**Background**

People on long-term medication often take up to four doses a day. They, or a carer, sort a week of pills at one sitting. Later they need to see which dose is due and whether it has been taken. We want a weekly pill organizer for home use and travel: seven days, four doses a day.

**Goals**

- Each day's four doses lift out together, to go in a pocket while the other days stay behind.
- Opening one dose leaves the other three shut.
- Days are told apart at a glance, and a taken dose shows without opening anything.
- Each dose space holds at least 12 mL and takes a size 00 capsule (23.3 x 8.5 mm) lying flat.
- A day's unit stands unaided on a table with all four doses open, even when empty.
- If a dose is left unfastened, the closed organizer still keeps in tablets 2.5 mm thick or more.

**Constraints**

- Volume: 200,000 sets a year.
- Size closed: at most 235 x 150 x 36 mm.
- Empty mass: at most 270 g. A full week of pills adds about 300 g.
- Opening force by hand: 3 to 10 N for a dose, 5 to 15 N for each fastening of the whole organizer.
- Life: five years. Each dose is opened twice a week, the whole organizer up to four times a day.
- Fall: 0.75 m onto a hard floor at 5 °C, full and closed, with no pill lost.
- Hand washing at up to 50 °C.
- Everything that touches pills is fit for food contact.
- Dust is kept out. The organizer need not be watertight or child-resistant.

**Design reasoning**

## What a week of pills asks for

Five years means 2 x 52 x 5 = 520 openings for each dose, and 4 x 365 x 5 = 7,300 for the whole organizer. The pills weigh only 3 N. Light fingers, the fall and the hinges therefore decide more than static strength does.

A day must travel alone, so each dose needs its own closure. An unfastened dose must not spill in a bag, so a second barrier goes over all of them.

## Seven strips under one cover

| Choice | Option | Result |
|---|---|---|
| Arrangement | **Seven four-cup strips side by side** | 213 mm long, 32.6 mm high |
| | Two layers of strips | 2 x 27.75 mm of strips alone is 55.5 mm; the limit is 36 |
| Dose closure | **A flip lid on each cup** | Opens one dose only |
| | One sliding lid a strip | Reaching the last dose uncovers the others |
| Lid hinge | **On the strip's long side** | Lids open flat beside the strip |
| | On the dividers | A 30 mm lid at 31 mm pitch opens onto the next cup |
| Strip spacing | **29.5 mm** | Strips are lifted out to be opened |
| | 34 mm, so that lids can stand upright in the tray | Adds 6 x 4.5 = 27 mm: 240 mm, over the limit |

The height adds up from the table: 2.3 mm to the tray floor, 23 mm of cup, 4.75 mm of lid and seam, 0.7 mm of headroom and 1.8 mm of cover, 32.55 mm in all.

## A cup sized by the capsule

The capsule lies along the strip. The end cups are the shortest, 27.6 mm clear near the floor, against 23.3 mm. They hold about 27.8 x 23.4 x 21.9 mm, less 0.7 mL for the finger recess and corners: 13.5 mL.

Walls and lids are 1.1 mm thick. The dividers are 1.6 mm at the top, because two lids share each one with a 1 mm gap between them. A 0.7 mm fence stands in that gap and locates both lids with 0.15 mm of play a side.

Thin lids also keep an open strip upright. Four 1.1 g lids, 29 mm out on a 16 g strip, move its balance point 4 x 1.1 x 29 / 16 = 8 mm sideways. The flat of the base ends at 9.8 mm. Lids 1.6 mm thick would move that point past 10 mm, and the empty strip would tip.

## Hinges without pins

Pinned lids would mean 5.6 million small fitting jobs a year. Webs moulded in one piece with the strip avoid them, and that settles the material. A 0.3 mm web with a 1.5 mm land folds to a radius of 0.48 mm, so its outer skin stretches by 0.15 / 0.48 = 31%. Polypropylene (PP) takes this when the melt has crossed the web squarely. Clear polystyrene would look better and crack.

The cover's web has a 2 mm land and stretches by 24%. The latch flaps fold only to a quarter circle, and theirs stretch by 16%.

## A lid that a fingertip can release

Each cup's free wall has a recess 14 mm long and 2 mm deep. The lid's brim overhangs it by 2.9 mm, enough for a fingertip. Two hooks lap the brim by 0.45 mm. Their barbs point inward, so squeezing the cup drives them further on.

Lifting the brim bows the cup's walls apart. With an estimated wall stiffness of 12 N/mm, a 35° ramp and friction of 0.3 (17°), the lift is 0.45 x 12 x tan 52° = 7 N.

The hooks stand outside the lid. An eye in the rim under each barb lets steel form it from below, so the tool needs no slides.

## The cover as second barrier

To leave its hooks, a brim must rise 1.66 mm, which lifts the lid's crown by about 0.84 mm. The cover allows 0.7 mm. If a lid was never clicked shut, its brim rests on the hooks' sloping tops with a gap of about 2.1 mm, too small for a 2.5 mm tablet. Its crown then stands more than 1 mm above its shut height, so the shut cover presses on it and keeps the gap from growing.

The cover's skirt passes outside a 1 mm lip and lands on the tray's flange. Two latches, 118 mm apart, hold the front. Each is a flap whose claw snaps behind a bead under a lug on the tray, with 0.6 mm of lap. The holding flanks are steep (67°) and the lead-ins shallow (10° and 25°). The flap webs are moulded flat, so a released flap stays clear of its lug.

In a fall, the front of the cover is held only by these 0.6 mm laps and the flaps' 0.3 mm webs, so drop tests have to show that it stays shut.

The strips stand 6 mm above the open tray's lip. Each has a grip at its front end that stands out 1 mm further than the rest of the rim.

## Two mouldings, eight colours

| Piece | Count | Material | Process | What it asks of the shape |
|---|---|---|---|---|
| Case: tray, cover, flaps | 1 | Clear PP | Injection moulded, open flat | 1.8 mm walls, 1° draft, flange notched above each lug, windows in the flaps to form the claws |
| Day strip with four lids | 7 | PP, a colour for each day | Injection moulded, lids open flat, then printed | 1.1 mm walls, draft, eyes under the barbs, gate under the middle divider |

One strip tool runs all seven colours, 1.4 million strips a year. Both gates are recessed, so their scars stay off the table. Nothing is bought in.

## Putting a set together

1. Mould both pieces and fold every web while it is warm.
2. Snap the four lids of each strip shut, flame-treat their tops and print the day on all four.
3. Stand the case with its cover open and lower in the strips, Sunday at the left, hinges to the left.
4. Shut the cover and press both flaps home.

The second Sunday strip drawn beside the case is not part of the set.

## Check against the brief

| Target | Verdict |
|---|---|
| Day lifts out; one dose opens alone | Met |
| Days told apart | Met by colour, position and printed name |
| Taken dose visible | To be tested; depends on the depth of tint |
| 12 mL; size 00 capsule | Met: 13.5 mL and 27.6 mm in the smallest cups |
| Stands open and empty | Met, with less than 2 mm in hand |
| Unfastened dose keeps 2.5 mm tablets | Met: gap about 2.1 mm, cover latched |
| 235 x 150 x 36 mm | Met: 213 x 134.8 x 32.6 mm, latches and hinge included |
| 270 g | Met: case 137 cm³ x 0.905 = 124 g, plus 7 x 16 g, about 240 g. A 2.5 mm case wall would exceed it |
| Dose opens at 3 to 10 N | To be tested; estimate 7 N |
| Fastening opens at 5 to 15 N | To be tested; estimate 8 N |
| Five-year life | To be tested |
| 0.75 m fall at 5 °C | To be tested; PP is near its brittle range there |
| Washing, food contact | To be tested, with the chosen grades, pigments and printing ink |
| Dust | To be tested; lids seat on the rim without a gasket |

Without marks, someone can take the wrong pills: a strip fits any of the seven places, and bare lids don't tell the morning cup from the night cup. Each lid therefore carries its day and dose.

One to four raised dots count the doses, from the morning cup at the back of the strip to the last at the front. They are moulded, because nothing else tells the dose if a mark wears off. They stand about 0.5 mm proud near the hinge, where the lid curves down, so they rise no higher than its crown and leave the cover's 0.7 mm of headroom as it is.

The day's first three letters are printed beside the dots, 5 mm tall, because one tool moulds all seven strips. The print is not drawn. If it wears, the colour still tells the day.

Weak spots I accept:

- Strips must come out to be filled or opened. Neighbours are only 0.3 mm apart and can touch hook to hinge.
- Pressing a latch shut takes an estimated 14 to 17 N, more than opening it.
- Latch force follows the lap closely: 0.1 mm changes it by about 2 N, so the tool is tuned at first shots.
- The cover fills through its own thin web.
- The dividers are thicker than the walls and may show sink marks.

design.py (build123d, millimetres) builds the pieces and their assembly, and ends with product, the parts list, where each made piece names the folder of its shop programs. Its other words: bodies: what moves as one, the first standing still; joints: a tree, each at 0 in the pose drawn; holds_by: the pair that keeps a setting, or hand, or load; lifts_off: kept on by its weight, or free to be pulled out; stops: copies that meet at the end of a range; followers: pushed along until they touch; order: each copy with the way it comes from, and how far; show: about six seconds of the product at work; comes_out: pulls right out; beside: lies by the product; limbs: a latch, tab or flap that bends as part of its piece; carries: the load of its use; yearly: how many are made in a year; spec: the ratings, loads, sizes and flows of such a product.

FILE: design.py
"""Weekly pill organizer: a clear hinged case and its four-cup day strips.

Case and strip are each one PP moulding, shot with the lids lying flat and then folded at their living hinges.
"""
from math import degrees, pi, radians, tan

from build123d import *


DRAFT, RIB_DRAFT, SHUT_OFF = 1, 0.5, 3  # on walls, on ribs and dividers, where steel shuts on steel
FLAT, SQUARE = 180, 90  # how far a lid and a latch flap lie open in the mould
SEAM = 0.05  # between a shut lid and its rim
WEB, WEB_R, WEB_ROOT = 0.3, 0.3, 0.2  # living hinges: thickness, radius and length of the flared ends

# Day strip, hinged on its -x side. A cup holds 13.5 to 14.2 mL to its rim, and takes size 00 capsules lying along the strip.
CUPS, CUP_PITCH, STRIP_PITCH = 4, 31, 29.5
CUP_W, CUP_H, CUP_R, FLOOR_R = 26, 23, 3.2, 2.8
WALL, DIVIDER = 1.1, 1.6  # the lids are as thick as the walls
GROOVE = 1.2  # depth, between two cups
LEDGE, RIM_H, END_GRIP = 0.6, 1.7, 1  # the rim stands out all round, and further at the front end to lift the strip by
LID_W, LID_GAP, LID_H, LID_EDGE_R, CROWN = 27, 1, 3.5, 1.5, 1.2
LID_WEB_L = 21
LID_LAND = 1.5
DOT_D, DOT_PITCH, DOT_X = 2.4, 4, 9  # one to four on a lid tell its dose; they lie toward the hinge, where the lid curves down
FENCE_T, FENCE_H, FENCE_TAPER = 0.7, 1, 5  # on each divider: it locates the lids and laps their skirts
RECESS, RECESS_L = 2, 14  # room for a fingertip under the lid's free edge
BRIM, BRIM_T = 0.5, 0.8  # along the lid's free edge: the finger lifts it and the hooks hold it
HOOK_L, HOOK_T, HOOK_H, HOOK_TOP = 5, 0.8, 2.6, 0.4  # two a lid; they stand outside it, to need no slide
HOOK_EDGE = 0.5  # its slopes lead it past the brim and past the next strip's hinge
BARB, BARB_L, BARB_LAND, BARB_RAMP = 0.5, 2.8, 0.15, 35  # it laps the brim by 0.45; a squeeze drives it further on
EYE_L = 3.2  # in the rim under each barb, outside the cup, for the steel that forms it
GATE_PAD_D, GATE_SINK = 3, 0.6  # the gate's scar lies this far above the standing face

# Case of clarified PP, hinged on its +y side
CASE_L, CASE_W, CASE_R, CASE_EDGE_R = 213, 131.5, 5.5, 2.5
CASE_WALL, PLAY = 1.8, 0.3
TRAY_H, COVER_H = 23, 9.5
TRAY_INSET, FLANGE_T, LIP_H = 2.5, 2, 1
FLANGE_R, LIP_TAPER = 0.6, 15
FOOT_D, FOOT_H, FOOT_INSET, FOOT_TAPER = 8, 0.5, 7, 30
CASE_WEB_L, CASE_LAND = 190, 2
GATE_DIMPLE_D, GATE_DIMPLE = 8, 0.3  # under the middle of the floor
LATCH_X = 2 * STRIP_PITCH
FLAP_W, FLAP_TIP_W, FLAP_H, FLAP_R = 27, 24, 11.5, 3
FLAP_T, FLAP_LAND = 1.6, 1.5
WINDOW_W, WINDOW_H = 12, 4.5
LUG_W, LUG_T, LUG_DROP, LUG_OUT, LUG_EDGE = 10, 2, 6.5, 3.8, 0.6
BEAD, BEAD_RUN, BEAD_LAND = 0.7, 1.5, 0.3  # one under the lug's tip, and one on the flap's claw that snaps behind it
BEAD_BACK = 0.3  # run of the flanks that hold; they are steep, because the flap flattens them as it turns out
CLAW_T, CLAW_PLAY = 1.5, 0.1
CLAW_NOSE, CLAW_LEAD = 1.4, 0.2  # length and fall of the claw's top, which leads it in under the lug's bead
NOTCH_W, NOTCH_FOOT_W, NOTCH_STEP = 20, 14, 0.2
RIB_T, RIB_OUT = 1, 0.8  # the cover's ribs end above the tray's lip, clear of strips that slide

COVER_OPEN, FLAPS_OPEN = 74, (80, 40)
SPARE_AT, SPARE_TURN = (19, -96, 0), 92
DAYS = {"Sunday": "#f5284f", "Monday": "#ff8c1a", "Tuesday": "#ffc21a", "Wednesday": "#78d21e",
        "Thursday": "#7cc0ee", "Friday": "#1eb6be", "Saturday": "#9a58d6"}

CUP_Y = [(i - (CUPS - 1) / 2) * CUP_PITCH for i in range(CUPS)]
STRIP_X = [(i - (len(DAYS) - 1) / 2) * STRIP_PITCH for i in range(len(DAYS))]
STRIP_L, RIM_W = CUPS * CUP_PITCH - LID_GAP, CUP_W + 2 * LEDGE
LID_L, LID_X = CUP_PITCH - LID_GAP, (LID_W - RIM_W) / 2
BRIM_X, HOOK_Y = LID_X + LID_W / 2 + BRIM, (RECESS_L + HOOK_L) / 2
HOOK_X, HOOKS = BRIM_X + SEAM, [y + side * HOOK_Y for y in CUP_Y for side in (-1, 1)]
BARB_Z = SEAM + BRIM_T + BARB / tan(radians(BARB_RAMP))
LID_AXIS = Axis((-RIM_W / 2 - WEB_ROOT - LID_LAND / 2, 0, CUP_H + SEAM / 2), (0, -1, 0))
TRAY_L, TRAY_W, TRAY_R = CASE_L - 2 * TRAY_INSET, CASE_W - 2 * TRAY_INSET, CASE_R - TRAY_INSET
TRAY_FLOOR, LUG_Z = FOOT_H + CASE_WALL, TRAY_H - LUG_DROP
LATCHES = [Pos(-LATCH_X, 0), Pos(LATCH_X, 0)]
COVER_AXIS = Axis((0, CASE_W / 2 + WEB_ROOT + CASE_LAND / 2, TRAY_H + SEAM / 2), (-1, 0, 0))
LUG_TIP, BEAD_W = -TRAY_W / 2 - LUG_OUT, BEAD_RUN + BEAD_LAND + BEAD_BACK
FLAP_SUNK, FLAP_BEND = WEB / 2 + WEB_R, 2 * FLAP_LAND / pi  # a flap's web starts just above the rim's edge, and folds to a quarter circle
FLAP_AXIS = Axis((0, -CASE_W / 2 - WEB_ROOT - FLAP_LAND / 2, FLAP_SUNK + FLAP_LAND / 2 - FLAP_BEND), (-1, 0, 0))
FLAP_Y, FLAP_Z = FLAP_SUNK - CASE_W / 2 - WEB_ROOT - FLAP_BEND, FLAP_SUNK - WEB_ROOT - FLAP_BEND  # inner face and root, latched
SILL_Z, CLAW_Y = -SEAM - LUG_DROP - BEAD - CLAW_PLAY, LUG_TIP + BEAD_W  # the claw's top, and where its bead is highest


def lean(height, angle=DRAFT):
    return height * tan(radians(angle))


def web(axis, land, length, opened, sunk, inside=(0, 0, 1)):
    """A living hinge, sunk behind its axis; land / pi lets it fold shut to a half circle."""
    plane = Plane(axis.position, x_dir=Vector(inside).cross(axis.direction), z_dir=axis.direction)
    fixed, swung = Pos(land / 2, -sunk), Rot(Z=opened) * Pos(land / 2, sunk)
    with BuildSketch() as flare:
        Rectangle(2 * WEB_R, WEB + 2 * WEB_R, align=(Align.MIN, Align.CENTER))
        with GridLocations(0, WEB + 2 * WEB_R, 1, 2):
            Circle(WEB_R, mode=Mode.SUBTRACT)
    with BuildPart() as hinge:
        with BuildSketch(plane):
            with BuildLine():
                if opened == FLAT:
                    Line(fixed.position, swung.position)
                else:
                    TangentArc(fixed.position, swung.position, tangent=(-1, 0))
            trace(line_width=WEB)
            with Locations(fixed, swung):
                add(flare.sketch)
        extrude(amount=length / 2, both=True)
    return hinge.part


def cup(length, inset=0):
    """The outside of a cup, or the shape that lies inset within it."""
    with BuildPart() as body:
        for z in (inset, CUP_H):
            with BuildSketch(Plane.XY.offset(z)):
                RectangleRounded(CUP_W - 2 * (inset + lean(CUP_H - z)),
                                 length - 2 * (inset + lean(CUP_H - z, RIB_DRAFT)), CUP_R - inset)
        loft()
        fillet(body.edges().group_by(Axis.Z)[0], FLOOR_R - inset)
    return body.part


def recess(inset=0):
    """The outline of the finger recess in a cup's free wall, or of the wall's face that lies inset behind it."""
    with BuildSketch() as outline:
        with Locations((CUP_W / 2 - RECESS + RECESS_L / 2, 0)):
            RectangleRounded(RECESS_L + 2 * inset, RECESS_L + 2 * inset, RECESS + inset)
    return outline.sketch


def flute(inset=0):
    """The finger recess, drawn down the whole height of a cup."""
    with BuildPart() as room:
        with BuildSketch(Plane.XY.offset(CUP_H)):
            add(recess(inset))
        extrude(amount=-CUP_H, taper=-DRAFT)
    return room.part


def dome(inset=0):
    """The outside of a crowned lid, or the shape that lies inset within it."""
    radius = (LID_W ** 2 / 4 + CROWN ** 2) / (2 * CROWN)
    with BuildPart() as body:
        with BuildSketch():
            RectangleRounded(LID_W - 2 * inset, LID_L - 2 * inset, CUP_R - inset)
        extrude(amount=LID_H + 2 * CROWN, taper=DRAFT)
        with Locations((0, 0, LID_H + CROWN - radius)):
            Cylinder(radius - inset, 2 * LID_L, rotation=(90, 0, 0), mode=Mode.INTERSECT)
        fillet(body.faces().sort_by(Axis.Z)[-1].edges(), LID_EDGE_R - inset)
    return Pos(LID_X, 0) * body.part


def flip_lid(dose):
    """One lid, shut, with its rim at z = 0. About 7 N under the brim bows the cup's walls apart until the barbs let go."""
    with BuildPart() as hollow:
        add(dome(WALL))
        with BuildSketch():  # an inner skirt lands on the recessed wall and closes the cup
            add(recess(WALL))
            add(recess(), mode=Mode.SUBTRACT)
        extrude(amount=LID_H, mode=Mode.SUBTRACT)
    with BuildPart() as lid:
        with BuildSketch():  # brim
            with Locations((BRIM_X, 0)):
                RectangleRounded(BRIM + WALL, RECESS_L + 2 * HOOK_L, BRIM, align=(Align.MAX, Align.CENTER))
        extrude(amount=BRIM_T)
        add(dome())
        add(hollow.part, mode=Mode.SUBTRACT)
        with BuildSketch(Plane.XY.offset(LID_H)):  # dots, no higher than the crown
            with Locations((LID_X - DOT_X, 0)), GridLocations(0, DOT_PITCH, 1, dose):
                Circle(DOT_D / 2)
        extrude(amount=CROWN, taper=DRAFT)
    return lid.part


def hook():
    """A hook on its bracket, with the cup's rim at z = 0. The brim rides down its top, and lifts out along the barb's ramp."""
    root, back = CUP_W / 2 - WALL / 2, HOOK_X + HOOK_T
    with BuildPart() as catch:
        with BuildSketch(Plane.XZ):
            Polygon((root, 0), (root, -RIM_H), (back - HOOK_TOP, -WALL), (back, -HOOK_EDGE), (back, HOOK_H),
                    (back - HOOK_TOP, HOOK_H), (HOOK_X, HOOK_H - HOOK_EDGE), (HOOK_X, 0), align=None)
        extrude(amount=HOOK_L / 2, both=True)
        with BuildSketch(Plane.XZ):  # barb
            Polygon((HOOK_X, SEAM + BRIM_T), (back - HOOK_TOP, HOOK_H), (HOOK_X - BARB, BARB_Z + BARB_LAND),
                    (HOOK_X - BARB, BARB_Z), align=None)
        extrude(amount=BARB_L / 2, both=True)
    return catch.part


def make_day_strip(opened=0):
    length = CUP_PITCH - DIVIDER + 2 * WALL  # neighbours share a wall
    trim = (length - LID_L) / 2 + LEDGE  # the end cups stop short, under the rim
    cups = [(CUP_Y[0] + trim / 2, length - trim), *((y, length) for y in CUP_Y[1:-1]), (CUP_Y[-1] - trim / 2, length - trim)]
    with BuildPart() as strip:
        with BuildSketch(Plane.XY.offset(CUP_H)):  # rim
            RectangleRounded(RIM_W, STRIP_L, CUP_R)
        extrude(amount=-RIM_H, taper=DRAFT)
        chamfer(strip.edges().group_by(Axis.Z)[0], RIM_H - WALL)
        with BuildSketch(Plane.XY.offset(CUP_H)):  # end grip
            with Locations((0, -END_GRIP / 2)):
                RectangleRounded(RIM_W, STRIP_L + END_GRIP, CUP_R)
        extrude(amount=-WALL, taper=DRAFT)
        with Locations([(0, y, CUP_H) for y in HOOKS]):
            add(hook())
        with Locations([(HOOK_X, y, CUP_H) for y in HOOKS]):  # eyes
            Box(WALL, EYE_L, RIM_H, align=(Align.MAX, Align.CENTER, Align.MAX), mode=Mode.SUBTRACT)
        add(cup(CUP_Y[-1] - CUP_Y[0], GROOVE))  # the roots of the grooves
        add([Pos(0, y) * cup(size) for y, size in cups])
        with Locations((0, 0, GATE_SINK)):
            Cylinder(GATE_PAD_D / 2, FLOOR_R, align=(Align.CENTER, Align.CENTER, Align.MIN))
        for y, (middle, size) in zip(CUP_Y, cups):
            add([Pos(0, y) * flute(), Pos(0, middle) * cup(size, WALL) - Pos(0, y) * flute(WALL)], mode=Mode.SUBTRACT)
        with BuildSketch(Plane.XY.offset(CUP_H)):  # fences
            with GridLocations(0, CUP_PITCH, 1, CUPS - 1):
                Rectangle(LID_W - 2 * CUP_R, FENCE_T)
        extrude(amount=FENCE_H, taper=FENCE_TAPER)
        with Locations([(0, y) for y in CUP_Y]):
            add(web(LID_AXIS, LID_LAND, LID_WEB_L, opened, LID_LAND / pi))
        # the first dose of the day is at the back
        add([(Pos(0, y, CUP_H + SEAM) * flip_lid(CUPS - i)).rotate(LID_AXIS, opened) for i, y in enumerate(CUP_Y)])
    return strip.part


def pan(length, width, radius, depth, inset=0):
    """A drafted pan that hangs from z = 0, or the shape that lies inset within it."""
    with BuildPart() as body:
        with BuildSketch():
            RectangleRounded(length - 2 * inset, width - 2 * inset, radius - inset)
        extrude(amount=inset - depth, taper=DRAFT)
        fillet(body.edges().group_by(Axis.Z)[0], CASE_EDGE_R - inset)
    return body.part


def notch():
    """The gap in the tray's flange above a lug."""
    foot = LUG_Z + LUG_T
    with BuildPart() as gap:
        for z, width in ((foot, NOTCH_FOOT_W), (TRAY_H + LIP_H, NOTCH_W)):
            with BuildSketch(Plane.XY.offset(z)):
                with Locations((0, -CASE_W / 2)):
                    Rectangle(width, 2 * (TRAY_INSET + NOTCH_STEP + lean(z - foot)))
        loft(ruled=True)
    return gap.part


def tray():
    root = (CASE_WALL - TRAY_W) / 2 - LUG_TIP
    with BuildPart() as base:
        with BuildSketch(Plane.XY.offset(TRAY_H)):  # flange
            RectangleRounded(CASE_L, CASE_W, CASE_R)
        extrude(amount=-FLANGE_T, taper=DRAFT)
        with Locations((0, 0, TRAY_H)):
            add(pan(TRAY_L, TRAY_W, TRAY_R, TRAY_H - FOOT_H))
            underside = base.faces().filter_by(Plane.XY).sort_by(Axis.Z)[1]
            fillet(underside.inner_wires()[0].edges(), FLANGE_R)
            add(pan(TRAY_L, TRAY_W, TRAY_R, TRAY_H - FOOT_H, CASE_WALL), mode=Mode.SUBTRACT)
        with BuildSketch(Plane.XY.offset(TRAY_H)):  # lip, which leads the cover's skirt onto the flange
            RectangleRounded(TRAY_L, TRAY_W, TRAY_R)
            offset(amount=-CASE_WALL, mode=Mode.SUBTRACT)
        extrude(amount=LIP_H, taper=LIP_TAPER)
        with Locations(LATCHES):
            add(notch(), mode=Mode.SUBTRACT)
        with BuildSketch(Plane.YZ.offset(-LATCH_X), Plane.YZ.offset(LATCH_X)):  # lugs, with a bead under the tip
            with Locations((LUG_TIP, LUG_Z)):
                Polygon((0, 0), (BEAD_RUN, -BEAD), (BEAD_RUN + BEAD_LAND, -BEAD), (BEAD_W, 0), (root, 0), (root, LUG_T),
                        (LUG_EDGE, LUG_T), (0, LUG_T - LUG_EDGE), align=None)
        extrude(amount=LUG_W / 2, both=True)
        with BuildSketch(Plane.XY.offset(FOOT_H)):  # feet
            with GridLocations(TRAY_L - 2 * FOOT_INSET, TRAY_W - 2 * FOOT_INSET, 2, 2):
                Circle(FOOT_D / 2)
        extrude(amount=-FOOT_H, taper=FOOT_TAPER)
        with BuildSketch(Plane.XY.offset(FOOT_H)):  # dimple for the gate's scar
            Circle(GATE_DIMPLE_D / 2)
        extrude(amount=GATE_DIMPLE, taper=FOOT_TAPER, mode=Mode.SUBTRACT)
    return base.part


def window():
    """The opening in a latched flap, with the cover's rim at z = 0. The claw's bead is formed through it, with no slide."""
    with BuildPart() as opening:
        with BuildSketch(Plane.XZ.offset(-CLAW_Y)):
            with Locations((0, SILL_Z + WINDOW_H / 2)):
                Rectangle(WINDOW_W, WINDOW_H)
        extrude(amount=CLAW_Y - FLAP_Y + FLAP_T, taper=-SHUT_OFF)
    return opening.part


def latch_flap():
    """A flap, latched, with the cover's rim at z = 0. About 8 N at its tip flips it off its lug, and it stays clear."""
    root = FLAP_Y - CLAW_Y
    with BuildPart() as flap:
        with BuildSketch(Plane.XZ.offset(-FLAP_Y)) as face:
            with Locations((0, FLAP_Z)):
                Polygon((-FLAP_TIP_W / 2, -FLAP_H), (FLAP_TIP_W / 2, -FLAP_H), (FLAP_W / 2, 0), (-FLAP_W / 2, 0), align=None)
            fillet(face.vertices().group_by(Axis.Y)[0], FLAP_R)
        extrude(amount=FLAP_T, taper=DRAFT)
        add(window(), mode=Mode.SUBTRACT)
        with BuildSketch(Plane.YZ):  # claw
            with Locations((CLAW_Y, SILL_Z)):
                Polygon((root, 0), (root, -CLAW_T), (CLAW_NOSE, -CLAW_T / 2), (CLAW_NOSE, BEAD - CLAW_LEAD),
                        (BEAD_LAND, BEAD), (0, BEAD), (-BEAD_BACK, 0), align=None)
        extrude(amount=LUG_W / 2, both=True)
    return flap.part


def cover(flaps):
    """The cover, shut, with its rim at z = 0."""
    with BuildPart() as lid:
        add(pan(CASE_L, CASE_W, CASE_R, COVER_H), rotation=(180, 0, 0))
        add(pan(CASE_L, CASE_W, CASE_R, COVER_H, CASE_WALL), rotation=(180, 0, 0), mode=Mode.SUBTRACT)
        with BuildSketch(Plane.XY.offset(COVER_H - CASE_WALL)):
            with GridLocations(CASE_L - 2 * CASE_WALL, 0, 2, 1):  # a rib on each end skirt
                Rectangle(2 * RIB_OUT, RIB_T)
            with Locations(LATCHES), GridLocations(STRIP_PITCH, 0, 2, 1):  # a rib on each side of a latch
                with Locations((0, CASE_WALL - CASE_W / 2)):
                    Rectangle(RIB_T, 2 * RIB_OUT)
        extrude(amount=LIP_H + PLAY + CASE_WALL - COVER_H, taper=RIB_DRAFT)
        for at, opened in zip(LATCHES, flaps):
            add(at * web(FLAP_AXIS, FLAP_LAND, FLAP_TIP_W, SQUARE + opened, FLAP_SUNK - FLAP_AXIS.position.Z, (0, 0, -1)))
            add(at * latch_flap().rotate(FLAP_AXIS, opened))
    return lid.part


def make_case(opened=COVER_OPEN, flaps=FLAPS_OPEN):
    """Shut and latched is make_case(0, (0, 0))."""
    with BuildPart() as case:
        add(tray())
        add(web(COVER_AXIS, CASE_LAND, CASE_WEB_L, opened, CASE_LAND / pi))
        add((Pos(0, 0, TRAY_H + SEAM) * cover(flaps)).rotate(COVER_AXIS, opened))
    return case.part


if __name__ == "__main__":
    case, strip = make_case(), make_day_strip()
    assembly = Compound(children=[
        Location((0, 0, 0)) * case,  # Case-1
        Location((STRIP_X[0], 0, TRAY_FLOOR)) * strip,  # Sunday strip-1
        Location((STRIP_X[1], 0, TRAY_FLOOR)) * strip,  # Monday strip-1
        Location((STRIP_X[2], 0, TRAY_FLOOR)) * strip,  # Tuesday strip-1
        Location((STRIP_X[3], 0, TRAY_FLOOR)) * strip,  # Wednesday strip-1
        Location((STRIP_X[4], 0, TRAY_FLOOR)) * strip,  # Thursday strip-1
        Location((STRIP_X[5], 0, TRAY_FLOOR)) * strip,  # Friday strip-1
        Location((STRIP_X[6], 0, TRAY_FLOOR)) * strip,  # Saturday strip-1
        Location(SPARE_AT, SPARE_TURN) * strip,  # Sunday strip-2
    ])

LIFT, COVER_BACK = 30, 30  # a strip is lifted clear, and the cover pushed back, for its lids to open flat
CATCH_ARM = 4  # the hooks give way as the cup's walls bow
CATCH_TILT = round(degrees(BARB / CATCH_ARM))
DOSES = ["backup", "night", "noon", "morning"]


def catch_and_lid(day, x, dose, y):
    """What bends at one cup of the strip that lies at x."""
    seam, reach, brim = LID_AXIS.position.Z, HOOK_Y + HOOK_L / 2 + SEAM, CUP_H + SEAM + BRIM_T + SEAM / 2
    return [{"name": f"{day} {dose} catch", "of": f"{day} strip-1", "axis": [0, 1, 0], "range": [0, CATCH_TILT],
             "at": [x + HOOK_X + HOOK_T / 2, y, TRAY_FLOOR + CUP_H + BARB_Z - CATCH_ARM],
             "box": [[HOOK_X - BARB - SEAM / 2, y - reach, brim], [STRIP_PITCH, y + reach, seam + LID_H]]},
            {"name": f"{day} {dose} lid", "of": f"{day} strip-1", "at": [x + LID_AXIS.position.X, y, TRAY_FLOOR + seam],
             "axis": list(LID_AXIS.direction), "range": [0, FLAT], "after": {"cover": COVER_BACK, day: LIFT},
             "box": [[-STRIP_PITCH / 2, y - LID_L / 2 - SEAM, seam], [BRIM_X + SEAM / 2, y + LID_L / 2 + SEAM, seam + 2 * LID_H]]}]

product = {
    "name": "Weekly pill organizer",
    "yearly": 200000,
    "pieces": {"Case": {"folder": "case", "material": "PP", "finish": "clear"},
               **{f"{day} strip": {"folder": "day_strip", "material": "PP", "finish": f"{colour} plastic"} for day, colour in DAYS.items()}},
    "bodies": {"case": ["Case-1"], **{f"{day} strip": [f"{day} strip-1"] for day in DAYS}},
    "beside": ["Sunday strip-2"],
    # A strip lies in the tray by its weight, and can shift sideways once a neighbour is out
    "joints": [{"name": day, "type": "slide", "on": "case", "moves": f"{day} strip", "at": [x, 0, TRAY_FLOOR], "axis": [0, 0, 1],
                "range": [0, LIFT], "comes_out": True, "lifts_off": True, "holds_by": "hand"} for day, x in zip(DAYS, STRIP_X)],
    "stops": [{"joint": day, "at": 0, "between": [f"{day} strip-1", "Case-1"]} for day in DAYS],
    "limbs": [{"name": "cover", "of": "Case-1", "at": list(COVER_AXIS.position), "axis": list(COVER_AXIS.direction),
               "range": [-COVER_OPEN, FLAT - COVER_OPEN], "box": [[-CASE_L, -CASE_W, TRAY_H + LIP_H + SEAM], [CASE_L, CASE_W, 2 * CASE_W]]},
              *(limb for day, x in zip(DAYS, STRIP_X) for dose, y in zip(DOSES, CUP_Y) for limb in catch_and_lid(day, x, dose, y))],
    "followers": [{"joint": f"{day} {dose} catch", "between": [f"{day} {dose} catch", f"{day} {dose} lid"], "toward": -1}
                  for day in DAYS for dose in DOSES],  # the brim cams the hooks aside, and they spring back
    "order": [{"put": ["Case-1"]},
              *({"put": [f"{day} strip-1"], "from": [0, 0, 1], "travel": LIFT} for day in DAYS),
              {"put": ["Sunday strip-2"], "from": [0, 0, 1], "travel": LIFT}],
    "show": [{"move": {"cover": COVER_BACK}, "seconds": 0.6},
             {"move": {"Wednesday": LIFT}, "seconds": 0.8},
             {"move": {"Wednesday morning lid": 120}, "seconds": 0.6},
             {"move": {"Wednesday noon lid": 120, "Wednesday night lid": 120, "Wednesday backup lid": 120}, "seconds": 0.6},
             {"move": {f"Wednesday {dose} lid": 0 for dose in DOSES}, "seconds": 0.7},
             {"move": {"Wednesday": 0}, "seconds": 0.7},
             {"move": {"cover": -COVER_OPEN}, "seconds": 1.2},
             {"move": {"cover": 0}, "seconds": 1}],
    "carries": [{"on": [f"{day} strip-1" for day in DAYS], "newtons": 3}],  # 28 cups full of pills
    "spec": {"size": [CASE_L, None, None], "grams": 240},
}
